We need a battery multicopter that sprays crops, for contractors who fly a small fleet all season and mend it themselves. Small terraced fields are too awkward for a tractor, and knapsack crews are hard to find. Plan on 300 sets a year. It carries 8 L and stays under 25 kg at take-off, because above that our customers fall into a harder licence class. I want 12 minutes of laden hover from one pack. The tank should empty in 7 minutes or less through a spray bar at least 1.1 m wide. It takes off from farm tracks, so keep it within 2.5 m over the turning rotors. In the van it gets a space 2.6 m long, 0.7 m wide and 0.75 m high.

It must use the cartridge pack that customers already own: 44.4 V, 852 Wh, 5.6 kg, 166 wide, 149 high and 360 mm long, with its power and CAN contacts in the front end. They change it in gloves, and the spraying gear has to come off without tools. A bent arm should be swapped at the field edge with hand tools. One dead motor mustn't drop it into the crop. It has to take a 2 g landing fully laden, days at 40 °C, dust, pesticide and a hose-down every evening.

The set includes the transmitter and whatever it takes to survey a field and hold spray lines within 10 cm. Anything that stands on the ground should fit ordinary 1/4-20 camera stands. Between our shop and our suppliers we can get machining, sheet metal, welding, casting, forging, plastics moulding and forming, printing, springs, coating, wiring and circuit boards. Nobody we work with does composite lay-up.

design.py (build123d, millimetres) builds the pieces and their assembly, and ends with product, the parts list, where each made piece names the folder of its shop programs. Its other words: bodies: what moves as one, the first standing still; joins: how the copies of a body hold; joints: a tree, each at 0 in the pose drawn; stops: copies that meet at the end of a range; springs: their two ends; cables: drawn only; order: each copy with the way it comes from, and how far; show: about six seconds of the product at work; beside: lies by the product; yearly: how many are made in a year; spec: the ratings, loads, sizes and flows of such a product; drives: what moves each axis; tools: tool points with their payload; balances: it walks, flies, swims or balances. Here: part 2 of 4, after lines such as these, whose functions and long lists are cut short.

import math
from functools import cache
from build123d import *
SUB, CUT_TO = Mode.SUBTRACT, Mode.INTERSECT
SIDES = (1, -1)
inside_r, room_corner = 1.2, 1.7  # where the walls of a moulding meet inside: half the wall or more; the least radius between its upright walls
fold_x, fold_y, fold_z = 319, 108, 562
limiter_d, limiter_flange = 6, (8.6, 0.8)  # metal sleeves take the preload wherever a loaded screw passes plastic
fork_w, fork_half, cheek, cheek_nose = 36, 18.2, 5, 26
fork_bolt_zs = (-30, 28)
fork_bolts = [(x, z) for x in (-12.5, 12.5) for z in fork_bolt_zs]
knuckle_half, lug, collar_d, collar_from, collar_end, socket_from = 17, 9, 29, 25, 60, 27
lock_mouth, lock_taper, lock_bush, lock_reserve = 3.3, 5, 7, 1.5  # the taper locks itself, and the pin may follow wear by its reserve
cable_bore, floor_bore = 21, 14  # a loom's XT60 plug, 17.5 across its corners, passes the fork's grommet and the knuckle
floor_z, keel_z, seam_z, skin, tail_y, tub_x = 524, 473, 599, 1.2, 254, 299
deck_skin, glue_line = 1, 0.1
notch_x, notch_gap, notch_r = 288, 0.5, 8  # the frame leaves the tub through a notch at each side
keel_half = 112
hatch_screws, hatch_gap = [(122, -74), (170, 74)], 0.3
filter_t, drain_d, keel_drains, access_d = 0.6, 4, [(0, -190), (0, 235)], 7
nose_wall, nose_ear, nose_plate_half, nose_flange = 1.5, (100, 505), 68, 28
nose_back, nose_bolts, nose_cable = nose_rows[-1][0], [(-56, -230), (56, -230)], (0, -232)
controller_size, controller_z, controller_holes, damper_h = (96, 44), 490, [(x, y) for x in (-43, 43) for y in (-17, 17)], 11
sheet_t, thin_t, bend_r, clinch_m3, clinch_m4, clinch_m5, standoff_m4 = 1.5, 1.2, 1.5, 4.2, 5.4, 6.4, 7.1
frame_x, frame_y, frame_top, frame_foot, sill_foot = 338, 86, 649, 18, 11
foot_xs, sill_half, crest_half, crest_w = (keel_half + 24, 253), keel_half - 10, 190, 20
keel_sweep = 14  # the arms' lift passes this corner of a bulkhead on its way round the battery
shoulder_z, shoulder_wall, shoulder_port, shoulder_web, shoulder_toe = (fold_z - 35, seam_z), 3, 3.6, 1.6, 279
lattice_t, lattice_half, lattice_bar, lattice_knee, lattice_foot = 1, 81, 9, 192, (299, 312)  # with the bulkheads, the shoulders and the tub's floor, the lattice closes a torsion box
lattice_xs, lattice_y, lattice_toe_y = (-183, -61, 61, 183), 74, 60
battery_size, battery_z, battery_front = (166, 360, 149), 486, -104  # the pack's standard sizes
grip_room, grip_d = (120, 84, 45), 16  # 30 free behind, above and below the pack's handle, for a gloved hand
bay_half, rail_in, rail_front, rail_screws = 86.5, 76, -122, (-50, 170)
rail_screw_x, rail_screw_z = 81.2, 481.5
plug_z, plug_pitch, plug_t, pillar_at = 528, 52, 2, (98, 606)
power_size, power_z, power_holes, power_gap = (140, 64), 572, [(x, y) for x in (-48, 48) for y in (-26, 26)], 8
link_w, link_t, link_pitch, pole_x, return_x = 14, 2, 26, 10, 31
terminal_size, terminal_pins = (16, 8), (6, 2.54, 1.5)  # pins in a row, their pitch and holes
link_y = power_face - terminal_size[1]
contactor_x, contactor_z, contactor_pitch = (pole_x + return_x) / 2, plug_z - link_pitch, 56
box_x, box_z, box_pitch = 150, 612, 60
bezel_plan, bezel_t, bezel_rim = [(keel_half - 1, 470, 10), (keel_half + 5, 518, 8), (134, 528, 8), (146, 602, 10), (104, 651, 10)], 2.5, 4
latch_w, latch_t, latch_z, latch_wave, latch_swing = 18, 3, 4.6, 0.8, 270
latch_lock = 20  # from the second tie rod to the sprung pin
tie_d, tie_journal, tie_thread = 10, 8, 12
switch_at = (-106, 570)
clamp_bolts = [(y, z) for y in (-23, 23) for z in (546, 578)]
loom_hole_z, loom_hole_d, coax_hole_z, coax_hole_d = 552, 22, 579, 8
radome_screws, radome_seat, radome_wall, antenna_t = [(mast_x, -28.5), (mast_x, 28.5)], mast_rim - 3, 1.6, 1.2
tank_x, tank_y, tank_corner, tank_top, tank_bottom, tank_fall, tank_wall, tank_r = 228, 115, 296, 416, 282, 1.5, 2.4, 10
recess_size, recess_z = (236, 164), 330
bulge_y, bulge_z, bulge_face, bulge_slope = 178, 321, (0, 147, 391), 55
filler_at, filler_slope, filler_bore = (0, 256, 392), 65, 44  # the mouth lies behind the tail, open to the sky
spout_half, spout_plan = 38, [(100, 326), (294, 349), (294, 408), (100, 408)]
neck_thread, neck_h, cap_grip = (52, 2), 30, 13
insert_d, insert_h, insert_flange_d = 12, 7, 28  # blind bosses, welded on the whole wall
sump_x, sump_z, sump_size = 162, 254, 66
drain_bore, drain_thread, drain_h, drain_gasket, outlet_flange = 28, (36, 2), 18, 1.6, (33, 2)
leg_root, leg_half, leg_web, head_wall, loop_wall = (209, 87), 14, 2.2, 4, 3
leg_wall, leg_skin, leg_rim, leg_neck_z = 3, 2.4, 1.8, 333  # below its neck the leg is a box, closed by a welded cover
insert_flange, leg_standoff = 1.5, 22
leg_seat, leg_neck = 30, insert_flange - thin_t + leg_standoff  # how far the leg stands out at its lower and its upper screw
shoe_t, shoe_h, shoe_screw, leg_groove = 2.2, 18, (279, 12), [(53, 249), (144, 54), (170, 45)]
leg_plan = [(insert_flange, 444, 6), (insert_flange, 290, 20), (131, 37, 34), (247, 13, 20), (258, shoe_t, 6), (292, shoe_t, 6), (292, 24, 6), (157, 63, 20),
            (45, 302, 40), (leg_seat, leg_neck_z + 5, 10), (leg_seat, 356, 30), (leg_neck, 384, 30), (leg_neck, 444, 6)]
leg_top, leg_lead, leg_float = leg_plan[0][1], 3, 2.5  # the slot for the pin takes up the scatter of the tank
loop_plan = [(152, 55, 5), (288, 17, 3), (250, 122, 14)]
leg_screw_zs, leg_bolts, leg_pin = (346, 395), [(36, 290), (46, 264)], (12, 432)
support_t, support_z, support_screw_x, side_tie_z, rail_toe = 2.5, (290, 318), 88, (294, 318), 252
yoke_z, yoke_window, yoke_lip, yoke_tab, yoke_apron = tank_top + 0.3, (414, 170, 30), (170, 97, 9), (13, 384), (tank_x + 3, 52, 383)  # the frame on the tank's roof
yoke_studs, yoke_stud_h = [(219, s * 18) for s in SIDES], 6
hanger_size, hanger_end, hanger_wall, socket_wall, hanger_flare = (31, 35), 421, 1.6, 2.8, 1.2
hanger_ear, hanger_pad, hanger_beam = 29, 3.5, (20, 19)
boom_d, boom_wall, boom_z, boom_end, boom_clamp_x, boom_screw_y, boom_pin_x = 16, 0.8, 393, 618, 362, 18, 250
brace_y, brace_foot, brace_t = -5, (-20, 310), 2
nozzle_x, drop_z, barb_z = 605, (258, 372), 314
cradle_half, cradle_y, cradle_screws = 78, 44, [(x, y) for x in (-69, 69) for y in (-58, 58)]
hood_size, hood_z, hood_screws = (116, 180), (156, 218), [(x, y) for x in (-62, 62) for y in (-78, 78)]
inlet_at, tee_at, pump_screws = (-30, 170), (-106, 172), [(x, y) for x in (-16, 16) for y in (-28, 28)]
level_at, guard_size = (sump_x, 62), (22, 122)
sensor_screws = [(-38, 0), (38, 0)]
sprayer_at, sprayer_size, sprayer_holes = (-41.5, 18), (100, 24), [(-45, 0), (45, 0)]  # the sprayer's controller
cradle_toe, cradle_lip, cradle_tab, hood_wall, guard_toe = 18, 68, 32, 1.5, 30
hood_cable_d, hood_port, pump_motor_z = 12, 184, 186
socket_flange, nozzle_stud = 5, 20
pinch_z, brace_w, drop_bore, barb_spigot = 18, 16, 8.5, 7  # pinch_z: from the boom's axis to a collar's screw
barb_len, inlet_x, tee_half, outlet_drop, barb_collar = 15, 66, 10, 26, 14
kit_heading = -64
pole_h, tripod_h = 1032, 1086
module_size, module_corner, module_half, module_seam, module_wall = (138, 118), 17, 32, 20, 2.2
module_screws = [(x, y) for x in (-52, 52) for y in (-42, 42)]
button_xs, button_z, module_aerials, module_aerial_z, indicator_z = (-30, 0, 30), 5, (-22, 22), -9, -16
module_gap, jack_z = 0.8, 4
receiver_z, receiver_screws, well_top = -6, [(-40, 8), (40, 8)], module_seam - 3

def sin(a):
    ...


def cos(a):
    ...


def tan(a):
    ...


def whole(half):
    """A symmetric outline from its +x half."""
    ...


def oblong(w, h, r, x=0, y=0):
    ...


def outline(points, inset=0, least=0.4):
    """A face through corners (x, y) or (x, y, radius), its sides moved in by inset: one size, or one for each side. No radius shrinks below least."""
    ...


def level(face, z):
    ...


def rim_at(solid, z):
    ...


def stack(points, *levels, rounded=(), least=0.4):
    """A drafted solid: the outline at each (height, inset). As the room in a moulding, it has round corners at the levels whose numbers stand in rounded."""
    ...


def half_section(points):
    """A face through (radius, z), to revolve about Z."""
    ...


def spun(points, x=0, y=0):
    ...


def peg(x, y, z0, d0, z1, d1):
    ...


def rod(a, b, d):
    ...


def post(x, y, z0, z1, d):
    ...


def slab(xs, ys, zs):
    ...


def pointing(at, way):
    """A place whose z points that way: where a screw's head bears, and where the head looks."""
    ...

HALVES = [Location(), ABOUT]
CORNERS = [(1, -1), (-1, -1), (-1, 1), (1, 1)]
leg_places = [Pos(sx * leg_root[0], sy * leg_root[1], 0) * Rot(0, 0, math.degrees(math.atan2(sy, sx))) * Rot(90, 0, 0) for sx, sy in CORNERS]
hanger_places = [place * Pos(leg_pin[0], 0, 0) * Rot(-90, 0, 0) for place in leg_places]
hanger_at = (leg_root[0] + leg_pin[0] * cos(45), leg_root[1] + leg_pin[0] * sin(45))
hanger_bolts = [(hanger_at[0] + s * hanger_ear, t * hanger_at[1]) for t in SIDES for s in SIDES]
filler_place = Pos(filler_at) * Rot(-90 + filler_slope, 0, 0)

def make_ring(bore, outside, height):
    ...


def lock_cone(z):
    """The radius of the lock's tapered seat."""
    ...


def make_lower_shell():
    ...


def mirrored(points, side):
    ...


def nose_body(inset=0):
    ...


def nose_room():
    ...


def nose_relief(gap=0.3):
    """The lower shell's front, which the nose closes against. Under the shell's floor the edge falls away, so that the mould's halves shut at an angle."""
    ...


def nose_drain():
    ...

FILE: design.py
@cache
def make_nose():
    with BuildPart() as nose:
        add(nose_body())
        extrude(Plane.XZ.offset(-nose_back) * outline(oblong(2 * nose_ear[0] + 14, 18, 6, 0, nose_ear[1])), 3, dir=(0, -1, 0))
        add([nose_room(), nose_relief(), nose_drain()], mode=SUB)
        add([rod((s * nose_ear[0], nose_back - 4, nose_ear[1]), (s * nose_ear[0], nose_back + 1, nose_ear[1]), 4.5) for s in SIDES], mode=SUB)
    return nose.part


def quarter(y, z, sy, sz, t=sheet_t, r=bend_r):
    """A sheet's bend about the axis (y, z), in the quadrant (sy, sz)."""
    ring = Face(Wire.make_circle(r + t), [Wire.make_circle(r)])
    return Plane.YZ * (ring & outline([(0, 0), (sy * 9, 0), (sy * 9, sz * 9), (0, sz * 9)])).moved(Location((y, z, 0)))


def bent(y, z, sy, sz, xs, t=sheet_t, r=bend_r):
    return Solid.extrude(quarter(y, z, sy, sz, t, r).face().moved(Location((xs[0], 0, 0))), (xs[1] - xs[0], 0, 0))


def through_y(x, z, d):
    return rod((x, -400, z), (x, 400, z), d)


def nose_plate_plan():
    top = floor_z - bend_r - sheet_t
    return whole([(59, 457, 5), (86, 496), (nose_ear[0] + 7, 496, 5), (nose_ear[0] + 7, top - 3, 3), (nose_plate_half, top - 3), (nose_plate_half, top)])


@cache
def make_nose_plate():
    with BuildPart() as plate:
        extrude(Plane.XZ.offset(-nose_back) * outline(nose_plate_plan()), sheet_t, dir=(0, 1, 0))
        add(bent(nose_back - bend_r, floor_z - bend_r - sheet_t, 1, 1, (-nose_plate_half, nose_plate_half)))
        add(slab((-nose_plate_half, nose_plate_half), (nose_back - nose_flange, nose_back - bend_r), (floor_z - sheet_t, floor_z)))
        add([through_y(s * nose_ear[0], nose_ear[1], clinch_m4) for s in SIDES], mode=SUB)
        add([through_y(x, controller_z + z, 3) for x, z in controller_holes], mode=SUB)
        add([*[post(x, y, floor_z - 3, floor_z + 1, clinch_m4) for x, y in nose_bolts], post(*nose_cable, floor_z - 3, floor_z + 1, floor_bore)], mode=SUB)
    return plate.part


# ---------------------------------------------------------------- frame and battery bay

foot_z, sill_z, strap_z = floor_z + skin, keel_z + skin + glue_line, keel_z + skin + 0.5


def bulkhead_plan():
    """Each flange ends in a round relief."""
    sill, low, high = [sill_z + bend_r + sheet_t, foot_z + bend_r + sheet_t, frame_top - bend_r - sheet_t]
    inner, outer = foot_xs
    feet = [(keel_half - 2, low + 5, keel_sweep), (inner, low + 5, 3), (inner, low), (outer, low), (outer, low + 5, 3), (outer + 8, low + 5, 3), (outer + 12, shoulder_z[0], 3)]
    return whole([(sill_half, sill), *feet, (frame_x - 2, shoulder_z[0]), (frame_x - 2, seam_z - 1), (tub_x, seam_z - 1), (270, 616), (crest_half + 8, high - 5), (crest_half, high - 5, 3), (crest_half, high)])


loom_window = oblong(90, 46, 8, 157, 565)


def bulkhead_windows():
    sill, lintel = battery_z - 3, battery_z + battery_size[2] + 1
    wide, narrow = bay_half + 0.3, battery_size[0] / 2 + 1.2  # beside the rails, and beside the pack
    bay = whole([(wide, sill, 0.8), (wide, battery_z + 23, 2), (narrow, battery_z + 29, 8), (narrow, lintel, 0.8)])
    sides = [loom_window, [(216, 544, 10), (284, 544, 10), (284, 586, 10), (216, 612, 10)]]
    return [bay, *[mirrored(w, s) for w in sides for s in SIDES]]


bulkhead_holes = [(s * x, z, d) for s in SIDES for x, z, d in [*[(fold_x + x, fold_z + z, 4.5) for x, z in fork_bolts], (fold_x, fold_z, cable_bore), (*pillar_at, 4.5),
                                                                 *[(box_x + t * box_pitch / 2, box_z, 3.4) for t in SIDES]]]
crest_holes = [*[(s * x, abs(y), clinch_m4) for x, y in hatch_screws for s in SIDES], *[(x, lattice_y, clinch_m3) for x in lattice_xs]]


@cache
def make_bulkhead():
    with BuildPart() as bulkhead:
        extrude(Plane.XZ.offset(-frame_y) * outline(bulkhead_plan()), sheet_t, dir=(0, -1, 0))
        extrude([Plane.XZ.offset(-frame_y) * outline(w) for w in bulkhead_windows()], sheet_t, dir=(0, -1, 0), mode=SUB)
        add([through_y(*hole) for hole in bulkhead_holes], mode=SUB)
        for s in SIDES:
            xs = sorted(s * x for x in foot_xs)
            foot = [(xs[0], frame_y + bend_r), (xs[1], frame_y + bend_r), (xs[1], frame_y + frame_foot, 7), (xs[0], frame_y + frame_foot, 7)]
            add([bent(frame_y + bend_r, foot_z + bend_r + sheet_t, -1, -1, xs), stack(foot, (foot_z, 0), (foot_z + sheet_t, 0))])
            add([post(s * x, y, floor_z, floor_z + 4, clinch_m4) for x, y in hanger_bolts[:2]], mode=SUB)
        xs = (-sill_half, sill_half)
        add([bent(frame_y + bend_r, sill_z + bend_r + sheet_t, -1, -1, xs), slab(xs, (frame_y + bend_r, frame_y + sill_foot), (sill_z, sill_z + sheet_t))])
        inner = frame_y - sheet_t - bend_r
        add([bent(inner, frame_top - bend_r - sheet_t, 1, 1, (-crest_half, crest_half)), slab((-crest_half, crest_half), (frame_y - crest_w, inner), (frame_top - sheet_t, frame_top))])
        add([post(x, y, frame_top - 3, frame_top + 1, d) for x, y, d in crest_holes], mode=SUB)
    return bulkhead.part


@cache
def make_edging():
    """It lines a window that the looms pass."""
    with BuildPart() as edging:
        add([stack(loom_window, (-sheet_t - 1, -0.02), (0, -0.02)), stack(loom_window, (0, -3), (1, -3))])
        add(stack(loom_window, (-5, 1), (5, 1)), mode=SUB)
    return edging.part


shoulder_half = frame_y - sheet_t


def shoulder_section():
    """The extrusion in (x, z): a channel with a screw port in each corner, and a toe that is bonded on the tub's floor."""
    wall, pitch, port, web = frame_x - shoulder_wall, fork_bolts[-1][0], shoulder_port, shoulder_web / 2
    (low, high), tip, sole = [fold_z + z for z in fork_bolt_zs], fold_x - pitch - port, foot_z + glue_line
    side = [(fold_x + pitch - port, port), (fold_x + pitch - port, web), (fold_x - pitch + port, web), (fold_x - pitch + port, port)]
    face = lambda z, way: [(x, z + way * h) for x, h in side][::way]
    toe = [(tip, sole + shoulder_web), (shoulder_toe, sole + shoulder_web), (shoulder_toe, sole), (tip + shoulder_web, sole), (tip + shoulder_web, low - port)]
    return [(frame_x, low - port), (frame_x, seam_z), (wall, seam_z), (wall, high + port), *face(high, 1), (tip, high + port), (tip, high - port), *face(high, -1), (wall, high - port),
            (wall, low + port), *face(low, 1), (tip, low + port), *toe, *face(low, -1)]


shoulder_top, lattice_toes = fold_z + fork_bolt_zs[1] + shoulder_port, [(fold_x + fork_bolts[0][0], s * lattice_toe_y) for s in SIDES]
shoulder_holes = [*[(y, z, clinch_m5) for y, z in clamp_bolts], (0, loom_hole_z, loom_hole_d), (0, coax_hole_z, coax_hole_d)]


@cache
def make_shoulder():
    with BuildPart() as shoulder:
        extrude(Plane.XZ * outline(shoulder_section()), shoulder_half, both=True)
        for x, z in fork_bolts:
            add([rod((fold_x + x, s * shoulder_half, fold_z + z), (fold_x + x, s * (shoulder_half - 14), fold_z + z), 4) for s in SIDES], mode=SUB)
        add([rod((frame_x - shoulder_wall - 0.1, y, z), (frame_x + 1, y, z), d) for y, z, d in shoulder_holes], mode=SUB)
        add([post(x, y, shoulder_top - 2 * shoulder_port, shoulder_top, 3) for x, y in lattice_toes], mode=SUB)
    return shoulder.part


lattice_fall = math.degrees(math.atan2(frame_top - shoulder_top, lattice_foot[0] - lattice_knee))
lattice_screws = [*[(x, s * lattice_y, frame_top + lattice_t) for s in SIDES for x in lattice_xs], *[(s * x, y, shoulder_top + lattice_t) for s in SIDES for x, y in lattice_toes]]


def braced_bay(x0, x1, y0, y1):
    """The four windows that leave a cross of bars between the corners (x0, y0) and (x1, y1), each on both sides."""
    corners, middle = [(x0, -y0), (x1, -y1), (x1, y1), (x0, y0)], (x0 + (x1 - x0) * y0 / (y0 + y1), 0)
    return [outline([(*p, lattice_bar / 2 + 3) for p in (a, b, middle)], lattice_bar / 2) for a, b in zip(corners, corners[1:] + corners[:1])]


@cache
def make_lattice():
    t, (heel, tip), shift = lattice_t, lattice_foot, lattice_t * tan(lattice_fall / 2)
    half = [(lattice_knee, frame_top, t), (heel, shoulder_top, 2 * t), (tip, shoulder_top), (tip, shoulder_top + t), (heel + shift, shoulder_top + t, t), (lattice_knee + shift, frame_top + t, 2 * t)]
    slope, run = Pos(lattice_knee, 0, frame_top) * Rot(0, lattice_fall, 0), (heel - lattice_knee) / cos(lattice_fall)
    with BuildPart() as lattice:
        extrude(Plane.XZ * outline(whole(half)), lattice_half, both=True)
        extrude([level(window, frame_top) for a, b in zip(lattice_xs, lattice_xs[1:]) for window in braced_bay(a, b, lattice_y - 2, lattice_y - 2)], t, dir=(0, 0, 1), mode=SUB)
        add([side * slope * Solid.extrude(level(window, -1), (0, 0, 3)) for side in HALVES for window in braced_bay(0, run, lattice_half - 2, lattice_half - 2)], mode=SUB)
        add([*[post(x, y, z - 2, z + 1, 3.4) for x, y, z in lattice_screws], *[post(s * x, y, frame_top - 1, frame_top + 2, 4.5) for s in SIDES for x, y in hatch_screws]], mode=SUB)
    return lattice.part


@cache
def make_hull_seal(side):
    """Sealant, formed in place: it closes the tub's notch against a bulkhead, from the shoulder's toe up the wall and out along the flange."""
    near, far, wall = shoulder_half, frame_y + notch_gap, (tub_x - 9, tub_x + 0.5)
    runs = [((shoulder_toe, tub_x + 6), (near - 6, far), (floor_z, shoulder_z[0])), (wall, (near, far), (floor_z, seam_z)), ((wall[0], frame_x - 1), (near, far), (seam_z - 3, seam_z))]
    with BuildPart() as seal:
        add([slab(xs, [side * y for y in ys], zs) for xs, ys, zs in runs])
        add([make_lower_shell(), HALVES[side < 0] * make_bulkhead(), make_shoulder()], mode=SUB)
    return seal.part


rail_notch = (shoulder_half - 0.75, frame_y + sill_foot + 0.75)


def rail_section():
    """The profile in (x, z), about the line of its screws."""
    inner, outer, low = rail_in - rail_screw_x, bay_half - rail_screw_x, keel_z + skin
    guide = battery_size[0] / 2 + 0.6 - rail_screw_x
    return [(inner, low), (outer, low), (outer, battery_z + 12), (guide, battery_z + 12), (guide, battery_z), (inner, battery_z)]


@cache
def make_battery_rail(side):
    with BuildPart() as rail:
        extrude(Plane.XZ.offset(-rail_front) * outline(mirrored(rail_section(), side)), tail_y - rail_front, dir=(0, 1, 0))
        add([slab((-10, 10), [s * y for y in rail_notch], (keel_z, battery_z - 3)) for s in SIDES], mode=SUB)  # for the bulkheads' sills
        add([post(0, y, keel_z, battery_z + 1, 2.8) for y in rail_screws], mode=SUB)
        add([rod((0, y, rail_screw_z), (0, y + way * 14, rail_screw_z), 2.8) for y, way in ((rail_front, 1), (tail_y, -1))], mode=SUB)
    return rail.part


def plug_plate_plan():
    return whole([(90, strap_z, 3), (90, 540), (pillar_at[0] + 8, 590), (pillar_at[0] + 8, pillar_at[1] + 8, 6)])


plug_plate_holes = [*[(s * x, z, d) for s in SIDES for x, z, d in ((rail_screw_x, rail_screw_z, 3.9), (*pillar_at, 4.5), (plug_pitch / 2, plug_z, 4.5))],
                    *[(contactor_x + s * contactor_pitch / 2, contactor_z, 4.5) for s in SIDES], *[(x, power_z + z, 4.2) for x, z in power_holes]]
plug_plate_windows = [oblong(40, 20, 5, 0, plug_z), oblong(80, 46, 8, 0, power_z + 7), oblong(44, 30, 8, -44, contactor_z - 2), *[oblong(26, 34, 8, s * 71, power_z - 2) for s in SIDES]]


@cache
def make_plug_plate():
    with BuildPart() as plate:
        extrude(Plane.XZ.offset(-rail_front) * outline(plug_plate_plan()), plug_t, dir=(0, -1, 0))
        extrude([Plane.XZ.offset(-rail_front) * outline(window) for window in plug_plate_windows], plug_t, dir=(0, -1, 0), mode=SUB)
        add([through_y(*hole) for hole in plug_plate_holes], mode=SUB)
    return plate.part


@cache
def make_link(pitch):
    """A bus bar of 28 mm2."""
    with BuildPart() as link:
        with BuildSketch():
            with Locations((0, pitch / 2)):
                RectangleRounded(link_w, pitch + link_w, 4)
                with GridLocations(0, pitch, 1, 2):
                    Circle(3.3, mode=SUB)
        extrude(amount=link_t)
    return link.part


def bay_mouth():
    return oblong(battery_size[0] + 2, battery_size[2] + 1.5, 4, 0, battery_z + battery_size[2] / 2 + 0.25)


latch_seat = latch_z + knuckle_half - fork_half


@cache
def make_tail_frame():
    with BuildPart() as frame:
        add(stack(whole(bezel_plan), (0, 0), (bezel_rim, 0.7)))
        add(stack(whole(bezel_plan), (bezel_t, 3), (bezel_rim + 1, 2.7)), mode=SUB)
        add(stack(oblong(4, 16, 1, latch_w / 2 + 2 - pillar_at[0], battery_z + 12), (1, -0.1), (latch_z + latch_t, 0.05)))  # the open bar hangs against it
        add(peg(pillar_at[0] + latch_lock, pillar_at[1], 1, 13, latch_seat, 12.6))
        add(peg(pillar_at[0] + latch_lock, pillar_at[1], 0, 2 * lock_cone(latch_seat - knuckle_half), latch_seat, 2 * lock_mouth), mode=SUB)  # the sprung pin's seat
        add([stack(bay_mouth(), (-1, 0), (12, 0)), post(-switch_at[0], switch_at[1], -1, 12, 16.2)], mode=SUB)
        add([post(s * x, z, -1, 5, d) for s in SIDES for x, z, d in ((rail_screw_x, rail_screw_z, 3.9), (*pillar_at, tie_d + 0.4))], mode=SUB)
    return frame.part


@cache
def make_battery_latch():
    """A bar behind the pack: it turns on one tie rod, its notch drops on to the other, and a sprung pin like a fold's locks it there."""
    span, seat = 2 * pillar_at[0], tie_journal / 2 + 0.15
    end = span + latch_lock + latch_w / 2
    with BuildPart() as latch:
        with BuildSketch():
            add(outline([(-latch_w / 2, -latch_w / 2, 8), (end, -latch_w / 2, 8), (end, latch_w / 2, 8), (-latch_w / 2, latch_w / 2, 8)]))
            Circle(seat, mode=SUB)
            with Locations((span + latch_lock, 0)):
                Circle(5, mode=SUB)
            add(outline([(span - 5.5, -latch_w), (span + 5.5, -latch_w), (span + 4.5, tie_journal / 2, 3), (span - 4.5, tie_journal / 2, 3)]), mode=SUB)
        extrude(amount=latch_t)
    return latch.part


tie_root, tie_end = frame_y - tail_y, latch_z + latch_t + latch_wave


def tie_rod_profile():
    """From the rear bulkhead through the tail frame; the journal's length sets the wave washer."""
    r, journal = tie_d / 2, tie_journal / 2 - 0.02
    return [(journal - 0.3, tie_end), (journal, tie_end - 0.3), (journal, latch_z), (r - 0.4, latch_z), (r, latch_z - 0.4), (r, tie_root)]


@cache
def make_tie_rod():
    with BuildPart() as tie:
        revolve(half_section([(0, tie_end), *tie_rod_profile(), (0, tie_root)]), Axis.Z)
        add([post(0, 0, tie_root, tie_root + tie_thread, 4), post(0, 0, tie_end - tie_thread, tie_end, 4)], mode=SUB)
    return tie.part


# ---------------------------------------------------------------- sprayer

def tank_block(inset):
    plan = whole([(tank_corner - tank_y, -tank_y), (tank_x, tank_x - tank_corner), (tank_x, tank_corner - tank_x), (tank_corner - tank_y, tank_y)])
    with BuildPart() as block:
        extrude(level(outline(plan, inset), tank_top - inset), 160, dir=(0, 0, -1))
        split(bisect_by=Plane((0, 0, tank_bottom + inset), z_dir=(sin(tank_fall), 0, cos(tank_fall))))  # the floor falls to the sump
        fillet(block.edges(), tank_r - inset)
    return block.part


def tank_bulge(inset):
    with BuildPart() as bulge:
        extrude(level(outline(whole([(170, 88), (170, 96), (35, bulge_y)]), inset), bulge_z + inset), 200, dir=(0, 0, 1))
        split(bisect_by=Plane(bulge_face, z_dir=(0, cos(bulge_slope), sin(bulge_slope))).offset(-inset), keep=Keep.BOTTOM)
        split(bisect_by=Plane.XY.offset(tank_top - 6 - inset), keep=Keep.BOTTOM)
        fillet(bulge.edges().filter_by(lambda e: e.bounding_box().max.Y > tank_y + 10), 7 - inset)
    return bulge.part


def tank_spout(inset):
    """It carries the filler out from under the battery."""
    with BuildPart() as spout:
        extrude(Plane.YZ * outline(spout_plan, inset), spout_half - inset, both=True)
        split(bisect_by=Plane(filler_place).offset(-inset), keep=Keep.BOTTOM)
        fillet(spout.edges().filter_by(lambda e: e.bounding_box().max.Y > tank_y + 10), 7 - inset)
    return spout.part


def tank_pocket(plan, z, mouth, inset):
    """A sump or recess with round corners, from its floor z toward its mouth."""
    way = math.copysign(1, mouth - z)
    with BuildPart() as pocket:
        add(stack(plan, (z + way * inset, inset + abs(mouth - z) * tan(4)), (mouth + way * inset, inset)))
        fillet(rim_at(pocket.part, z + way * inset), 7 - inset)
    return pocket.part


@cache
def tank_body(inset=0):
    with BuildPart() as tank:
        add([tank_block(inset), tank_bulge(inset), tank_spout(inset), tank_pocket(oblong(sump_size, sump_size, 14, sump_x), sump_z, 290, inset)])
        add(tank_pocket(oblong(*recess_size, 16, -6), recess_z, 265, -inset), mode=SUB)  # against slosh
        floor = Plane((0, 0, tank_bottom + inset), z_dir=(sin(tank_fall), 0, cos(tank_fall)))
        for wire in max(tank.faces().filter_by(floor), key=lambda face: face.area).inner_wires():
            fillet(wire.edges(), 7 - inset if wire.bounding_box().min.X < 0 else 4 + inset)
    return tank.part


leg_seats, leg_studs = [[place * pointing((0, z, 0), (1, 0, 0)) for place in leg_places] for z in leg_screw_zs]
support_seats = [half * pointing((s * support_screw_x, tank_y, sum(support_z) / 2), (0, 1, 0)) for half in HALVES for s in SIDES]
cradle_seats = [pointing((x, y, recess_z), (0, 0, -1)) for x, y in cradle_screws]
insert_places = leg_seats + support_seats + cradle_seats
outlet_place = pointing((sump_x, 0, sump_z), (0, 0, -1))
level_place = pointing((*level_at, tank_bottom - level_at[0] * tan(tank_fall)), (-sin(tank_fall), 0, -cos(tank_fall)))
tank_ports = [(filler_place, filler_bore), (outlet_place, drain_bore)]


@cache
def make_tank():
    with BuildPart() as tank:
        add(tank_body())
        add(tank_body(tank_wall), mode=SUB)
        add([place * post(0, 0, -5, 1, d) for place, d in tank_ports], mode=SUB)
    return tank.part


def neck_profile(bore, d, high):
    """A weld flange, a relief and a thread of d."""
    r = d / 2
    return [(bore / 2, 0), (r + 4, 0), (r + 4, 3), (r - 1.5, 3), (r - 1.5, 7), (r, 7), (r, high - 1.5), (r - 1.5, high), (bore / 2, high)]


@cache
def make_filler_neck():
    with BuildPart() as neck:
        revolve(half_section(neck_profile(filler_bore, neck_thread[0], neck_h)), Axis.Z)
    return neck.part


@cache
def make_drain_neck():
    """Its cap comes off by hand with the outlet, and the sump drains and is rinsed through the whole bore."""
    with BuildPart() as neck:
        revolve(half_section(neck_profile(drain_bore, drain_thread[0], drain_h)), Axis.Z)
    return neck.part


def flap(at, heading, half, end, up=False):
    """A flange of the tank frame with its bend: at is the middle of the bend's start, heading the way outward, and end the height of its edge."""
    t, way = thin_t, 1 if up else -1
    axis = yoke_z + t * (2 if up else -1)
    return [Pos(*at, 0) * Rot(0, 0, heading - 90) * part for part in (bent(0, axis, 1, -way, (-half, half), t, t), slab((-half, half), (t, 2 * t), (axis, end)))]


boom_wall_x = yoke_apron[0] + thin_t
boom_seats = [half * pointing((boom_wall_x, s * boom_screw_y, boom_z), (1, 0, 0)) for half in HALVES for s in SIDES]

@cache
def make_tank_frame():
    """The legs' tops press against its corners and the booms hang on its aprons, so the tank's wall carries only its liquid and the pump."""
    (lip_half, lip_y, lip_h), (tab_half, tab_end), (apron_x, apron_half, apron_end) = yoke_lip, yoke_tab, yoke_apron
    corner = Vector(*leg_root) + Vector(cos(45), sin(45)) * (insert_flange - 2 * thin_t)
    quarter_plan = [(apron_x - thin_t, apron_half), *[tuple(corner + Vector(-sin(45), cos(45)) * (s * tab_half))[:2] for s in (-1, 1)], (lip_half, lip_y)]
    with BuildPart() as frame:
        extrude(level(outline(whole([*[(x, -y) for x, y in quarter_plan[::-1]], *quarter_plan])) - outline(oblong(*yoke_window)), yoke_z), thin_t, dir=(0, 0, 1))
        for sx, sy in CORNERS:
            add(flap((sx * corner.X, sy * corner.Y), math.degrees(math.atan2(sy, sx)), tab_half, tab_end))
        for s in SIDES:
            add([*flap((s * (apron_x - thin_t), 0), 90 - 90 * s, apron_half, apron_end), *flap((0, s * lip_y), 90 * s, lip_half, yoke_z + lip_h, True)])
        add([*[place * post(0, 0, 0, 2, standoff_m4) for place in leg_studs], *[place * post(0, 0, -2, 0, clinch_m4) for place in boom_seats]], mode=SUB)
        add([post(s * x, y, yoke_z, yoke_z + thin_t, standoff_m4) for s in SIDES for x, y in yoke_studs], mode=SUB)
    return frame.part


def both_ways(points, inset=0):
    """A moulding's outline, drafted to both sides of its parting."""
    draft = leg_half * tan(1)
    return stack(points, (-leg_half, inset + draft), (0, inset), (leg_half, inset + draft))


def opening(points, inset, floor):
    """The pockets in both of its faces, down to floor."""
    return [stack(points, (s * floor, inset), (s * (leg_half + 1), inset - (leg_half + 1 - floor) * tan(1))) for s in SIDES]


def skid_pins():
    """Below, room for the tank's boss and the screw's sleeve; above, for the frame's standoff."""
    low, high = [Pos(0, z, 0) * Rot(0, 90, 0) for z in leg_screw_zs]
    hub, bore, floor = insert_d / 2, limiter_d / 2, insert_h + 0.2
    return [low * spun([(0, 0), (hub + 0.3, 0), (hub + 0.2, floor), (bore + 0.3, floor), (bore + 0.05, leg_seat + 0.5), (0, leg_seat + 0.5)]), high * peg(0, 0, 0, standoff_m4 + 0.6, leg_neck + 0.5, standoff_m4 + 0.1)]


def leg_box():
    return [(insert_flange, leg_neck_z + 2), *leg_plan[1:9], (leg_seat + 1, leg_neck_z + 2)]


def leg_head():
    return [leg_plan[0], (insert_flange, leg_neck_z - 2), (leg_seat, leg_neck_z - 2), *leg_plan[10:]]


leg_lid = leg_half - leg_skin


def leg_room(grow=0):
    """The inside of the box, and the rebate for its cover."""
    return [stack(leg_box(), (-leg_lid - grow, leg_wall + 0.25 - grow), (leg_lid, leg_wall - grow)), stack(leg_box(), (leg_lid, leg_rim - grow), (leg_half + 1, leg_rim - 0.1 - grow))]


def groove(side):
    """The shallow groove down each side of the leg, as far as the knee."""
    with BuildSketch() as plan:
        with BuildLine() as line:
            FilletPolyline(*leg_groove, radius=28)
        SlotArc(line.wire(), 7)
    return extrude(level(plan.face(), side * leg_half), 0.8, dir=(0, 0, -side), taper=45, mode=Mode.PRIVATE)


@cache
def make_main_skid():
    with BuildPart() as skid:
        add(both_ways(loop_plan))
        add(opening(loop_plan, loop_wall, 0), mode=SUB)
        add(both_ways(leg_plan))
        add([*opening(leg_head(), head_wall, leg_web / 2), *leg_room(), groove(-1)], mode=SUB)
        add([peg(s, z, -leg_half + 1, 11.4, leg_lid, 10.8) for s, z in leg_bolts])
        add(peg(*shoe_screw, -leg_half + 1, 8, leg_lid, 7.4))
        add([peg(s, z, -leg_half, limiter_d + 0.1, leg_half, limiter_d + 0.6) for s, z in leg_bolts], mode=SUB)
        add(spun([(0, -leg_half), (1.5, -leg_half), (1.35, 0), (1.5, leg_half), (0, leg_half)], *shoe_screw), mode=SUB)
        add(both_ways(oblong(leg_plan[-1][0] - 6, 11.6, 1, *leg_pin)))
        add([stack(oblong(6.2 + 2 * leg_float, 6.2, 3, *leg_pin), (0, 0), (s * leg_half, -0.15)) for s in SIDES], mode=SUB)
        add([Solid.extrude(Plane.YZ * outline([(leg_top + 1, s * (leg_half - leg_lead - 1)), (leg_top + 1, s * (leg_half + 1)), (leg_top - leg_lead - 1, s * (leg_half + 1))]), (30, 0, 0)) for s in SIDES], mode=SUB)
        add([*[rod((insert_flange + 1, z, 0), (end - 1, z, 0), 12) for z, end in zip(leg_screw_zs, (leg_seat, leg_neck))], rod((insert_flange + 1, leg_screw_zs[0], 0), (insert_h + 2.5, leg_screw_zs[0], 0), 17)])
        add(skid_pins(), mode=SUB)
    return skid.part


@cache
def make_skid_cover():
    with BuildPart() as cover:
        extrude(level(outline(leg_box(), leg_rim + 0.1), leg_lid), leg_skin, dir=(0, 0, 1))
        add([groove(1), *[post(s, z, 0, leg_half, limiter_d + 0.6) for s, z in leg_bolts], post(*shoe_screw, 0, leg_half, 3.8)], mode=SUB)
    return cover.part


def shoe_body(inset=0):
    """It stands as on the leg: y is up."""
    (heel, _, _), (toe, _, _), half = leg_plan[4], leg_plan[5], leg_half + shoe_t - inset
    with BuildPart() as shoe:
        extrude(outline([(heel - 31, 30), (heel - 1, 0, 6 + shoe_t), (toe + shoe_t, 0, 6 + shoe_t), (toe + shoe_t + 0.5, 30)], inset), half + 1, both=True)
        add(Plane.XZ * stack(oblong(200, 2 * half, 1, toe), (0, 0), (-30, -0.35)), mode=CUT_TO)
    return shoe.part


shoe_rim = [(246, 2), (261, shoe_h, 8), (310, shoe_h), (310, -5), (246, -5)]


@cache
def make_shoe(drilled=True):
    """The wearing sole of a foot."""
    with BuildPart() as shoe:
        add(shoe_body())
        add(shoe_body(shoe_t), mode=SUB)
        add(stack(shoe_rim, (-30, 0), (30, 0)), mode=CUT_TO)
        if drilled:
            add(post(*shoe_screw, -20, 20, 3.8), mode=SUB)
    return shoe.part


support_y = tank_y + insert_flange
side_tie_y = support_y + leg_root[0] - leg_root[1]  # all four rails meet the legs just inside their bolts, and pull nearly straight
brace_seats = [half * pointing((side_tie_y + support_t, *brace_foot), (1, 0, 0)) for half in HALVES]
support_knee, side_tie_knee = [y + s * (leg_root[0] - leg_root[1]) - leg_half * math.sqrt(2) for y, s in ((support_y, 1), (side_tie_y, -1))]  # where a rail turns along the leg
QUARTER = Rot(0, 0, 90)
side_tie_legs = [QUARTER * place for place in (leg_places[0], leg_places[3])]


def skid_rail(y, knee, zs):
    """A rail between two legs, with ends that follow them down to their bolts. The four rails keep the legs from spreading."""
    (low, high), far, back = zs, y + support_t, knee - support_t * tan(22.5)
    with BuildPart() as rail:
        add(stack(whole([(knee, y), (knee + 50, y + 50), (back + 50, far + 50), (back, far)]), (200, 0), (340, 0)))
        elevation = whole([(knee + 6, high, 8), (knee + 24, rail_toe, 5), (knee + 3, rail_toe, 5), (knee - 10, low - 8, 20), (knee - 45, low, 40)])
        add(Plane.XZ.offset(-y) * stack(elevation, (1, 0), (-50, 1)), mode=CUT_TO)
    return rail.part


def leg_bolt_holes(places):
    return [place * post(s, z, -25, 25, limiter_d + 0.1) for place in places for s, z in leg_bolts]


@cache
def make_support_skid(drilled=True):
    low, high = support_z
    with BuildPart() as support:
        add(skid_rail(support_y, support_knee, support_z))
        add(Plane.XZ.offset(-support_y) * stack(oblong(2 * support_screw_x - 36, 2.6, 1, 0, low + 3), (-1, 0), (-11, 0.2)))  # the lip that the fingers lift by
        fillet(support.edges(Select.NEW), inside_r)
        add([seat * peg(0, 0, insert_flange, 18, insert_h, 17) for seat in support_seats[:2]])
        fillet(support.edges(Select.NEW), inside_r)
        add([seat * peg(0, 0, 0, insert_d + 0.2, insert_h, insert_d + 0.4) for seat in support_seats[:2]], mode=SUB)
        if drilled:
            add(leg_bolt_holes(leg_places[2:]), mode=SUB)
    return support.part


@cache
def make_side_tie(drilled=True):
    with BuildPart() as tie:
        add(skid_rail(side_tie_y, side_tie_knee, side_tie_z))
        add(through_y(-brace_foot[0], brace_foot[1], 4.5), mode=SUB)
        if drilled:
            add(leg_bolt_holes(side_tie_legs), mode=SUB)
    return tie.part


def hanger_post(inset=0, rounded=()):
    """A post, or the room in it above the leg's seat."""
    low, taper = leg_top + inset if inset else hanger_end, lambda z: inset + 0.2 - (z - hanger_end) * tan(0.6)
    return stack(oblong(*hanger_size, 3.6), (low, taper(low)), (floor_z + inset, taper(floor_z + inset)), rounded=rounded)


def hanger_socket():
    """It takes the leg's top: a flared mouth, and a slot on the outer side."""
    mouth = stack(oblong(*hanger_size, 3.6), (hanger_end, socket_wall - hanger_flare), (hanger_end + 4, socket_wall), (leg_top, socket_wall + 0.2), rounded=(2,))
    return [mouth, stack(oblong(60, 24, 1, 30), (hanger_end - 1, -0.4), (leg_top, 0), rounded=(1,)), post(0, 0, leg_top - 1, leg_top + 4, drain_d)]


def hanger_channel(inset=0, rounded=()):
    width, depth = hanger_beam
    return stack(oblong(width, 2 * hanger_at[1], 3, hanger_at[0]), (floor_z - depth + inset, inset + depth * tan(1)), (floor_z + inset, inset), rounded=rounded)


@cache
def make_hanger(drilled=True):
    """Two posts and the beam between them: a portal that takes fore-and-aft loads itself, and stands on each bulkhead by two bolts."""
    posts, reach = [hanger_places[0], hanger_places[3]], hanger_ear + 11
    with BuildPart() as hanger:
        add(hanger_channel())
        add([stack([(x + reach, y, 7), (x, y + 29, 8), (x - reach, y, 7), (x, y - 29, 8)], (floor_z - hanger_pad, 0.1), (floor_z, 0)) for x, y, _ in (place.position for place in posts)])
        add(hanger_channel(hanger_wall, rounded=(0,)), mode=SUB)
        for place in posts:
            add(place * hanger_post())
            fillet(rim_at(hanger.edges(Select.NEW), floor_z - hanger_pad), inside_r)
            add([place * room for room in (hanger_post(hanger_wall, rounded=(0,)), *hanger_socket())], mode=SUB)
        add([post(x, y, floor_z - hanger_pad, floor_z, limiter_d + 0.2) for x, y in hanger_bolts], mode=SUB)
        if drilled:
            add([place * rod((0, -30, leg_pin[1]), (0, 30, leg_pin[1]), 6.3) for place in posts], mode=SUB)
    return hanger.part


boom_root = boom_wall_x + socket_flange


@cache
def make_boom():
    with BuildPart() as boom:
        with BuildSketch(Plane.YZ.offset(boom_root)):
            with Locations((0, boom_z)):
                Circle(boom_d / 2)
                Circle(boom_d / 2 - boom_wall, mode=SUB)
        extrude(amount=boom_end - boom_root)
        add(post(boom_pin_x, 0, boom_z - 10, boom_z + 10, 4.2), mode=SUB)
    return boom.part


@cache
def make_boom_socket():
    """It hooks over the tank frame, whose two standoffs take a blow at the nozzle."""
    top, half = yoke_z + yoke_stud_h, boom_screw_y + 8
    with BuildPart() as socket:
        extrude(Plane.YZ.offset(boom_wall_x) * outline([(-half, top), (-half, boom_z - 11, 9), (half, boom_z - 11, 9), (half, top)]), socket_flange, dir=(1, 0, 0))
        add(stack([(boom_root, -half), (boom_root, half), (yoke_studs[0][0] - 8, half, 8), (yoke_studs[0][0] - 8, -half, 8)], (yoke_z + thin_t, 0), (top, 0)))
        add([rod((boom_root, 0, boom_z), (boom_pin_x + 10, 0, boom_z), 21.6), post(boom_pin_x, 0, boom_z - 11.5, boom_z + 11.5, 9)])
        add([rod((boom_root, 0, boom_z), (boom_pin_x + 11, 0, boom_z), boom_d + 0.3), post(boom_pin_x, 0, boom_z - 12, boom_z + 12, 4.4)], mode=SUB)
        add([*[seat * post(0, 0, 0, socket_flange, 4.5) for seat in boom_seats[:2]], *[post(x, y, yoke_z, top, standoff_m4 + 0.3) for x, y in yoke_studs]], mode=SUB)
    return socket.part


def pinch_collar(x, width, way):
    """A slit collar on the boom, its lugs above (1) or below (-1)."""
    lugs = Plane.XZ * stack(oblong(14, pinch_z + 6, 6, x, boom_z + way * (pinch_z / 2 + 3)), (brace_y, 0), (-brace_y, 0))
    return [rod((x - width / 2, 0, boom_z), (x + width / 2, 0, boom_z), 21.6), lugs], \
           [rod((x - 20, 0, boom_z), (x + 20, 0, boom_z), boom_d + 0.04), slab((x - 20, x + 20), (-0.7, 0.7), (boom_z, boom_z + way * 30)), through_y(x, boom_z + way * pinch_z, 4.4)]


@cache
def make_boom_clamp():
    solid, cuts = pinch_collar(boom_clamp_x, 18, -1)
    with BuildPart() as clamp:
        add(solid)
        add(cuts, mode=SUB)
    return clamp.part


@cache
def make_nozzle_holder():
    solid, cuts = pinch_collar(nozzle_x, 24, 1)
    with BuildPart() as holder:
        add([*solid, post(nozzle_x, 0, barb_z + 14, boom_z - 3, 21)])
        add([*cuts, post(nozzle_x, 0, barb_z, drop_z[1], boom_d + 0.3), post(nozzle_x, 0, barb_z, boom_z, 12)], mode=SUB)
    return holder.part


@cache
def make_drop_pipe():
    with BuildPart() as pipe:
        with BuildSketch(Plane.XY.offset(drop_z[0])):
            Circle(boom_d / 2)
        extrude(amount=drop_z[1] - drop_z[0])
        add([post(0, 0, drop_z[0], barb_z + 6, drop_bore), post(0, 0, drop_z[0], drop_z[0] + nozzle_stud + 4, 10), rod((0, 0, barb_z), (-10, 0, barb_z), barb_spigot)], mode=SUB)
    return pipe.part


brace_knee = side_tie_y + support_t + 2 * brace_t


def brace_face():
    """The strut in (x, z), from its bend to the clamp's screw."""
    low, top = Vector(brace_knee + 6, brace_foot[1]), Vector(boom_clamp_x, boom_z - pinch_z)
    way = (top - low).normalized()
    across, half = Vector(-way.Y, way.X) * 6, brace_w / 2
    plan = [(brace_knee, low.Y - half), (low.X + 4, low.Y - half), (*tuple(top + way * 6 - across)[:2], 5.5), (*tuple(top + way * 6 + across)[:2], 5.5), (low.X, low.Y + half), (brace_knee, low.Y + half)]
    return plan, [*[(*tuple(low + (top - low) * k / 7)[:2], 7) for k in range(1, 6)], (top.X, top.Y, 4.4)]


@cache
def make_brace():
    plan, holes = brace_face()
    zs = (brace_foot[1] - brace_w / 2, brace_foot[1] + brace_w / 2)
    with BuildPart() as brace:
        extrude(Plane.XZ.offset(-brace_y) * outline(plan), brace_t, dir=(0, -1, 0))
        add((post(brace_knee, brace_y - 2 * brace_t, *zs, 4 * brace_t) - post(brace_knee, brace_y - 2 * brace_t, *zs, 2 * brace_t)) & slab((0, brace_knee), (brace_y - 2 * brace_t, 0), zs))
        add(slab((brace_knee - 2 * brace_t, brace_knee - brace_t), (brace_foot[0] - 9, brace_y - 2 * brace_t), zs))
        add([*[through_y(*hole) for hole in holes], rod((tank_x, *brace_foot), (brace_knee, *brace_foot), 4.5)], mode=SUB)
    return brace.part


cradle_top = recess_z - insert_h
cradle_windows = [*[(x, hood_z[1] + 24, 11) for x in range(-60, 61, 24)], *[(x, hood_z[1] + 68, 44) for x in (-50, 0, 50)]]


@cache
def make_pump_bracket():
    t, low, inner, sole = thin_t, hood_z[1], cradle_y - thin_t, (-cradle_half / 2, cradle_half / 2)
    with BuildPart() as bracket:
        add(slab((-cradle_half, cradle_half), (inner, cradle_y), (low + 2 * t, cradle_top - 2 * t)))
        for s in SIDES:
            xs = sorted((s * cradle_half, s * (cradle_half - cradle_tab)))
            add([bent(cradle_y + t, cradle_top - 2 * t, -1, 1, xs, t, t), slab(xs, (cradle_y + t, cradle_lip), (cradle_top - t, cradle_top))])
        add([bent(inner - t, low + 2 * t, 1, -1, sole, t, t), slab(sole, (cradle_toe, inner - t), (low, low + t))])
        add([through_y(*hole) for hole in cradle_windows], mode=SUB)
        add([*[post(x, y, cradle_top - 3, cradle_top, 4.5) for x, y in cradle_screws], *[post(x, y, low, low + 3, 4.5) for x, y in pump_screws]], mode=SUB)
    return bracket.part


def hood_body(inset=0, rounded=()):
    low, high = hood_z
    return stack(oblong(*hood_size, 12), (low - inset, inset), (high - 9 - inset / 2, inset + 1.2), (high - inset, 8 + inset / 2), rounded=rounded)


hood_ports = [((hood_size[0] / 2, *inlet_at), (1, 0, 0), 15), ((0, -hood_size[1] / 2, tee_at[1]), (0, -1, 0), 15), ((0, hood_size[1] / 2, hood_port), (0, 1, 0), hood_cable_d)]


@cache
def make_pump_hood(drilled=True):
    with BuildPart() as hood:
        add(hood_body())
        add([stack(oblong(18, 11, 5, x - math.copysign(3.5, x), y), (hood_z[0], 0), (hood_z[0] + 3, 0.1)) for x, y in hood_screws])
        add(hood_body(hood_wall, rounded=(1, 2)), mode=SUB)
        add([*[post(x, y, hood_z[0], hood_z[0] + 4, 4.5) for x, y in hood_screws], *[post(x, y, hood_z[1] - 3, hood_z[1], 4.5) for x, y in pump_screws]], mode=SUB)
        if drilled:
            add([pointing(at, way) * post(0, 0, -5, 1, d) for at, way, d in hood_ports], mode=SUB)
    return hood.part


sprayer_place = Pos(*sprayer_at, hood_z[0] - sheet_t + 8) * QUARTER
sprayer_posts = [(sprayer_at[0], sprayer_at[1] + x) for x, _ in sprayer_holes]
tray_holes = [*[(x, y, clinch_m4) for x, y in hood_screws], *[(x, y, 4.5) for x, y in sensor_screws], *[(x, y, 4.2) for x, y in sprayer_posts], (0, 40, 12), (0, -18, 60)]


def tray_plan():
    w, l = hood_size[0] / 2, hood_size[1] / 2
    return whole([(w + 11, -l, 6), (w + 11, 22 - l, 4), (w, 33 - l, 4), (w, l - 33, 4), (w + 11, l - 22, 4), (w + 11, l, 6)])


@cache
def make_pump_tray():
    with BuildPart() as tray:
        extrude(level(outline(tray_plan()), hood_z[0]), sheet_t, dir=(0, 0, -1))
        add([post(x, y, 0, 200, d) for x, y, d in tray_holes], mode=SUB)
    return tray.part


guard_y, guard_top = -tank_y - insert_h, support_z[1] - 4


@cache
def make_hose_guard():
    xs, low = (support_screw_x - guard_size[0] / 2, support_screw_x + guard_size[0] / 2), guard_top - guard_size[1]
    with BuildPart() as guard:
        add(slab(xs, (guard_y - sheet_t, guard_y), (low + bend_r + sheet_t, guard_top)))
        add([bent(guard_y - sheet_t - bend_r, low + bend_r + sheet_t, 1, -1, xs), slab(xs, (guard_y - guard_toe, guard_y - sheet_t - bend_r), (low, low + sheet_t))])
        add(through_y(support_screw_x, sum(support_z) / 2, 4.5), mode=SUB)
    return guard.part


# ---------------------------------------------------------------- surveying module and base station

def module_plan():
    w, l, c = module_size[0] / 2, module_size[1] / 2, module_corner
    return whole([(w - c, -l, 5), (w, c - l, 5), (w, l - c, 5), (w - c, l, 5)])


def module_body(side, inset=0, rounded=()):
    """The lid (1) or the case (-1) as a solid."""
    knee = side * (module_half - 8 - inset / 2)
    return stack(module_plan(), (module_seam - side * inset, inset - inset * tan(1)), (knee, inset + abs(knee - module_seam) * tan(1)), (side * (module_half - inset), 8 + inset / 2), rounded=rounded)


def module_wall_at(turn, along, z):
    """A place on the case's drafted wall: turn 0 is the front, 90 the right side, 180 the back."""
    return Rot(0, 0, turn) * Pos(along, -module_size[turn != 90] / 2, module_seam) * Rot(91, 0, 0) * Pos(0, z - module_seam, 0)


button_places = [module_wall_at(0, x, button_z) for x in button_xs]
module_aerial_places = [module_wall_at(90, y, module_aerial_z) for y in module_aerials]
indicator_place, jack_place = module_wall_at(0, 0, indicator_z), module_wall_at(180, 0, jack_z)
module_ports = [*[(place, 16.2) for place in button_places], *[(place, 8.2) for place in (*module_aerial_places, jack_place)], (indicator_place, 4)]


def module_well(x, y, grow=0):
    return peg(x, y, -module_half - 1 + grow, 8.2 + 2 * grow, well_top + grow * 1.5, 7 + 2 * grow)


@cache
def make_module_case(drilled=True):
    floor = module_wall - module_half
    with BuildPart() as case:
        add(module_body(-1))
        add(module_body(-1, module_wall, rounded=(1, 2)), mode=SUB)
        for x, y in module_screws:
            add(module_well(x, y, 2))
            add([module_well(x, y), post(x, y, well_top - 1, module_seam, 3.3)], mode=SUB)
        for x, y in receiver_screws:
            add(peg(x, y, floor - 1, 7, receiver_z, 6.2))
            add(peg(x, y, floor, 2.1, receiver_z, 2.5), mode=SUB)
        add(peg(0, 0, floor - 1, 14, floor + 9, 13.4))
        add(post(0, 0, -module_half, floor + 7, 8), mode=SUB)
        if drilled:
            add([place * post(0, 0, -module_wall - 0.5, 1, d) for place, d in module_ports], mode=SUB)
    return case.part


@cache
def make_module_lid():
    with BuildPart() as lid:
        add(module_body(1))
        add(module_body(1, module_wall, rounded=(1, 2)), mode=SUB)
        split(bisect_by=Plane.XY.offset(module_seam + module_gap))
        for x, y in module_screws:
            add(peg(x, y, module_seam, 6.2, module_half - 1, 6.8))
            add(peg(x, y, module_seam, 2.4, module_half - module_wall, 2.2), mode=SUB)
    return lid.part


@cache
def make_module_gasket():
    """At its free thickness: the lid's bosses seat when it is squeezed by a third."""
    with BuildPart() as gasket:
        extrude(outline(module_plan(), 0.1) - outline(module_plan(), 2.1), 1.5 * module_gap, dir=(0, 0, 1))
    return gasket.part


# ---------------------------------------------------------------- bought parts

def hexagon(af, z0, z1):
    return stack([(af / 2 / cos(30) * cos(a), af / 2 / cos(30) * sin(a)) for a in range(0, 360, 60)], (z0, 0), (z1, 0))


@cache
def make_screw(name):
    """ISO 4762 cap screw, ISO 7380 button head or pan-head tapping screw."""
    kind, size = name.split()
    d, length = map(float, size.lstrip("M").split("x"))
    head, high = {"ISO4762": ({3: 5.5, 4: 7, 5: 8.5, 6: 10}.get(d), d), "ISO7380": (1.9 * d, 0.55 * d), "TAPPING": (1.89 * d, 0.83 * d)}[kind]
    crest = [(head / 2, 0.9 * high), (0.45 * head, high)] if kind == "ISO4762" else [(head / 2, high * 0.8, high * 0.6), (0.2 * head, high)]
    tip = [(0.1 * d, -length), (d / 2, 0.8 * d - length)] if kind == "TAPPING" else [(0.38 * d, -length), (d / 2, 0.12 * d - length)]
    with BuildPart() as screw:
        revolve(half_section([(0, -length), *tip, (d / 2, 0), (head / 2, 0), *crest, (0, high)]), Axis.Z)
        add(hexagon(d * (0.75 if kind == "ISO4762" else 0.55), high * 0.45, high), mode=SUB)
    return screw.part


@cache
def make_nut(d, af, high, collar=0):
    with BuildPart() as nut:
        add(hexagon(af, 0, high))
        if collar:
            add(peg(0, 0, high, af * 0.94, high + collar, af * 0.8))
        add(post(0, 0, 0, 20, d), mode=SUB)
    return nut.part


@cache
def make_turned(*profile):
    """A plain round bought part, by its half section."""
    with BuildPart() as part:
        revolve(half_section(list(profile)), Axis.Z)
    return part.part


@cache
def make_circlip(bore, outside):
    with BuildPart() as clip:
        add(make_ring(bore, outside, 1))
        add(slab((0, 20), (-bore / 8, bore / 8), (0, 1)), mode=SUB)
    return clip.part


def make_limiter(length):
    """A flanged compression limiter for M4; its flange lies on z = 0."""
    r, (flange, high) = limiter_d / 2, limiter_flange
    return make_turned((2.15, -length), (r - 0.2, -length), (r, 0.3 - length), (r, 0), (flange / 2, 0), (flange / 2, high), (2.15, high))


def make_damper():
    """A hollow silicone ball between a tapped bush and a stud. Four of 0.4 N/mm carry 54 g at 27 Hz, a third of the slowest blade-pass frequency."""
    r, neck, wall = 5.5, 3.5, 0.6
    outside = [(neck, 0), (neck, -1), (r, -3.5, 3), (r, 3.5 - damper_h, 3), (neck, 1 - damper_h), (neck, -damper_h)]
    inside = [(neck - wall, 1.2 - damper_h), (r - wall, 3.7 - damper_h, 2.4), (r - wall, -3.7, 2.4), (neck - wall, -1.2)]
    return make_turned((1.5, 0), *outside, (1.5, -damper_h), (1.5, -damper_h - 4), (0, -damper_h - 4), (0, 1.2 - damper_h), *inside, (2.2, -1.2), (2.2, -5), (1.5, -5))


def make_grommet(d, wall):
    """A flanged sleeve for a hole of d; its flange lies on z = 0."""
    return make_turned((d / 2 - 1, -wall), (d / 2 + 0.02, -wall), (d / 2 + 0.02, 0), (d / 2 + 2, 0), (d / 2 + 2, 1.5), (d / 2 - 1, 1.5))


@cache
def make_blanking_plug(d, wall):
    """A rubber plug whose bead snaps behind the wall; its head lies on z = 0."""
    return make_turned((0, -wall - 2), (d / 2 - 0.5, -wall - 2), (d / 2 + 0.5, -wall - 0.4), (d / 2 + 0.5, -wall), (d / 2 + 0.02, -wall), (d / 2 + 0.02, 0), (d / 2 + 1, 0), (d / 2 + 1, 1.2), (0, 1.2))


@cache
def make_case(size, holes, d, edge=2):
    """A potted unit that stands on z = 0, with tapped holes in its base."""
    with BuildPart() as case:
        add(stack(oblong(*size[:2], 4), (0, 0), (size[2] - edge, 0), (size[2], edge)))
        add([post(x, y, 0, 9, d) for x, y in holes], mode=SUB)
    return case.part


box_holes, plug_holes, contactor_holes = [tuple((s * pitch / 2, 0) for s in SIDES) for pitch in (box_pitch, plug_pitch, contactor_pitch)]


@cache
def make_battery_socket():
    with BuildPart() as socket:
        add(make_case((68, 28, battery_front - rail_front), plug_holes, 4, 1))
        add(stack(oblong(44, 18, 4), (0, 0), (battery_front - rail_front + 7, 0), (battery_front - rail_front + 10, 1.5)))
        add([stack(oblong(38, 18, 4), (-6, 0), (0, 0)), *[post(s * pole_x, 0, link_y - rail_front, 0, 13) for s in SIDES]])
        add([post(s * pole_x, 0, link_y - rail_front, link_y - rail_front + 9, 6) for s in SIDES], mode=SUB)
    return socket.part


contactor_h, contactor_poles = rail_front - plug_t - link_y, [(x - contactor_x, 0) for x in (pole_x, return_x)]


@cache
def make_contactor():
    with BuildPart() as contactor:
        add([make_case((72, 28, contactor_h - 1.6), contactor_holes, 4), *[post(x, y, 5, contactor_h, 13) for x, y in contactor_poles]])
        add([post(x, y, contactor_h - 9, contactor_h, 6) for x, y in contactor_poles], mode=SUB)
    return contactor.part


@cache
def make_terminal():
    side, high = terminal_size
    with BuildPart() as terminal:
        add(stack(oblong(side, side, 1), (0, 0), (high, 0)))
        add(post(0, 0, 0, high, 6), mode=SUB)
    return terminal.part


@cache
def make_battery():
    w, l, h = battery_size
    back, mid = battery_front + l, battery_z + h / 2
    with BuildPart() as battery:
        add(Plane.XZ.offset(-battery_front) * stack(oblong(w, h, 5, 0, mid), (0, 2), (-2, 0), (-l, 0), (-l - 1.9, 1.5)))
        add(Plane.XZ.offset(-battery_front) * stack(oblong(45, 19, 4, 0, plug_z), (0, 0), (-10.5, 0)), mode=SUB)
        add(Plane.XZ.offset(-back) * stack(oblong(*grip_room[:2], 12, 0, mid + 10), (grip_room[2], 3), (-3, 0)), mode=SUB)
        add(rod((-grip_room[0] / 2 - 3, back - 7, mid + 10), (grip_room[0] / 2 + 3, back - 7, mid + 10), grip_d))  # the handle
    return battery.part


@cache
def make_patch_antenna():
    with BuildPart() as antenna:
        add([stack(oblong(67, 67, 6), (0, 0), (antenna_t, 0)), stack(oblong(44, 44, 4), (antenna_t, 0), (12, 0))])
        add([post(0, y, 0, antenna_t, 3.3) for _, y in radome_screws], mode=SUB)
    return antenna.part


@cache
def make_pump():
    y, z = inlet_at
    with BuildPart() as pump:
        add([stack(oblong(54, 52, 8, 0, -34), (hood_z[0] + 5, 0), (hood_z[1] - 12, 0)), rod((0, -10, pump_motor_z), (0, 66, pump_motor_z), 40)])
        add(stack(oblong(46, 72, 5), (hood_z[1] - 14, 0), (hood_z[1] - hood_wall, 0)))
        add([post(x, y, hood_z[1] - 11, hood_z[1], 4) for x, y in pump_screws], mode=SUB)
        add([rod((17, y, z), (30, y, z), 12), rod((-4, y, z), (30, y, z), 8), post(0, y, z - 5, tee_at[1] + 5, 9), rod((0, y, tee_at[1]), (0, -62, tee_at[1]), 7), rod((0, -50, tee_at[1]), (0, -62, tee_at[1]), 12)], mode=SUB)
    return pump.part


def barb(bore, z0, z1):
    """The outline of a hose tail for that bore, from its collar to its tip."""
    r = bore / 2
    return [(r, z0), (r, z1 - 6), (r + 0.3, z1 - 6), (r - 0.4, z1)]


@cache
def make_tee():
    reach = -50 - tee_at[0]
    with BuildPart() as tee:
        add([rod((0, -7, 0), (0, reach, 0), 12.04), *[Rot(0, s * 90, 0) * spun([(0, 0), (6.5, 0), (6.5, tee_half), *barb(6, tee_half, tee_half + barb_len), (0, tee_half + barb_len)]) for s in SIDES]])
        add([rod((0, -2, 0), (0, reach, 0), 7), rod((-30, 0, 0), (30, 0, 0), 4)], mode=SUB)
    return tee.part


def hose(points, ways, bore, wall):
    """A hose that lies straight over the tail at each end."""
    ways = [Vector(w) for w in ways]
    a, b = Vector(points[0]) + ways[0] * barb_len, Vector(points[-1]) - ways[1] * barb_len
    path = Wire([Edge.make_line(points[0], a), Edge.make_spline([a, *map(Vector, points[1:-1]), b], ways), Edge.make_line(b, points[-1])])
    with BuildPart() as run:
        with BuildSketch(Plane(points[0], z_dir=ways[0])):
            Circle(bore / 2 + wall)
            Circle(bore / 2, mode=SUB)
        sweep(path=path)
    return run.part


hose_span, hose_rise = nozzle_x - barb_collar - tee_half, Vector(0, -tee_at[0], barb_z - tee_at[1])


@cache
def make_delivery_hose():
    shares = [(0, 0), (0.2, 0.08), (0.45, 0.36), (0.75, 0.8), (1, 1)]
    return hose([(hose_span * f, 0, hose_rise.length * g) for f, g in shares], [(1, 0, 0), (1, 0, 0)], 6, 1.5)


@cache
def make_suction_hose():
    """It falls all the way to the pump, in a bend of three diameters."""
    return hose([(sump_x, 0, sump_z - outlet_drop), (sump_x - 13, -6, inlet_at[1] + 11), (inlet_x, *inlet_at)], [(0, 0, -1), (-1, 0, 0)], 8, 2)


outlet_z = drain_h + drain_gasket


@cache
def make_drain_cap():
    """A ribbed union nut: it turns on the outlet's flange, so the hose stays on."""
    r, floor, mouth = drain_thread[0] / 2, outlet_z + outlet_flange[1], 6
    with BuildPart() as cap:
        add(spun([(0, mouth), (r + 3, mouth), (r + 2.5, floor + 2.5, 1.5), (0, floor + 2.5)]))
        with PolarLocations(0, 8):
            add(stack(oblong(8, 5, 2, r + 3), (mouth, 0), (floor + 1, 0.4)))
        add([post(0, 0, 0, floor, 2 * r), post(0, 0, 0, floor + 3, 14.6)], mode=SUB)
    return cap.part


@cache
def make_nozzle():
    """Nozzle body with its anti-drip valve, bayonet cap and flat-fan tip; z = 0 is the drop pipe's end."""
    with BuildPart() as nozzle:
        revolve(half_section([(0, nozzle_stud), (5, nozzle_stud), (5, 0), (10, 0), (10, -22), (8, -24), (8, -28), (14, -30), (14, -48), (9, -56), (6.5, -57), (5, -71), (0, -71)]), Axis.Z)
        add(Pos(0, 0, -12) * Rot(0, -90, 0) * spun([(0, 0), (9, 0), (9, 16), (15, 18), (16, 32), (12, 38), (0, 39)]))
        add(stack(oblong(8, 42, 3), (-44, 1), (-32, 0)))
        add([post(0, 0, -64, nozzle_stud, 5), post(0, 0, -71, 0, 1.6)], mode=SUB)
    return nozzle.part


@cache
def make_ground_sensor():
    with BuildPart() as sensor:
        revolve(half_section([(0, 0), (66, 0), (66, -12, 6), (40, -28, 60), (0, -30)]), Axis.Z)
        add([post(x, y, -9, 0, 4) for x, y in sensor_screws], mode=SUB)
    return sensor.part


@cache
def make_sprayer_pin():
    """Its button lets the two balls sink in."""
    grip = hanger_size[1]
    with BuildPart() as pin:
        revolve(half_section([(0, -grip - 7), (2, -grip - 7), (2.98, -grip - 5.5), (2.98, 0), (5.5, 0), (5.5, 8), (9.5, 9), (9.5, 13), (8, 14), (3, 14), (3, 17), (0, 17)]), Axis.Z)
        add([Solid.make_sphere(1.2).moved(Location((s * 2.4, 0, -grip - 1.1))) for s in SIDES])
    return pin.part


@cache
def make_module_aerial():
    with BuildPart() as aerial:
        add([post(0, 0, -9, 0, 8), post(0, 0, 0, 3, 15), post(0, 0, 0, 46, 11)])
        add(Pos(0, 0, 40) * Rot(90, 0, 0) * spun([(0, 0), (4.8, 0), (4.8, 60), (3, 80), (2.6, 138), (0, 139)]))
    return aerial.part


def splayed(top, foot, sections):
    """A telescopic leg: each section's start, end and diameter, as shares of the way from top to foot."""
    top, foot = Vector(top), Vector(foot)
    return [rod(top + (foot - top) * a, top + (foot - top) * b, d) for a, b, d in sections]


def stud(z):
    """1/4-20 UNC, as on a camera stand."""
    return post(0, 0, z - 1, z + 6, 6.35)


@cache
def make_pole():
    with BuildPart() as pole:
        revolve(half_section([(0, 62), (22, 62), (24, 92), (17, 96), (17, 145), (12.5, 148), (12.5, 520), (16, 522), (16, 552), (13.5, 554), (13.5, 885), (16.5, 887), (16.5, 945), (11, 950),
                              (11, 972), (19, 976), (19, 1005), (9, 1010), (9, 1020), (24, 1022), (24, pole_h), (0, pole_h)]), Axis.Z)
        add([stud(pole_h), rod((-34, 0, 994), (0, 0, 990), 15), rod((0, 0, 992), (62, 20, 972), 6), rod((56, 18, 974), (92, 30, 962), 19)])
        with PolarLocations(0, 3, 8 - kit_heading):
            add([*splayed((12, 0, 78), (143, 0, 12), [(0, 0.9, 16), (0.5, 0.66, 23), (0.82, 0.98, 22)]), Solid.make_sphere(12).moved(Location((143, 0, 12)))])
    return pole.part
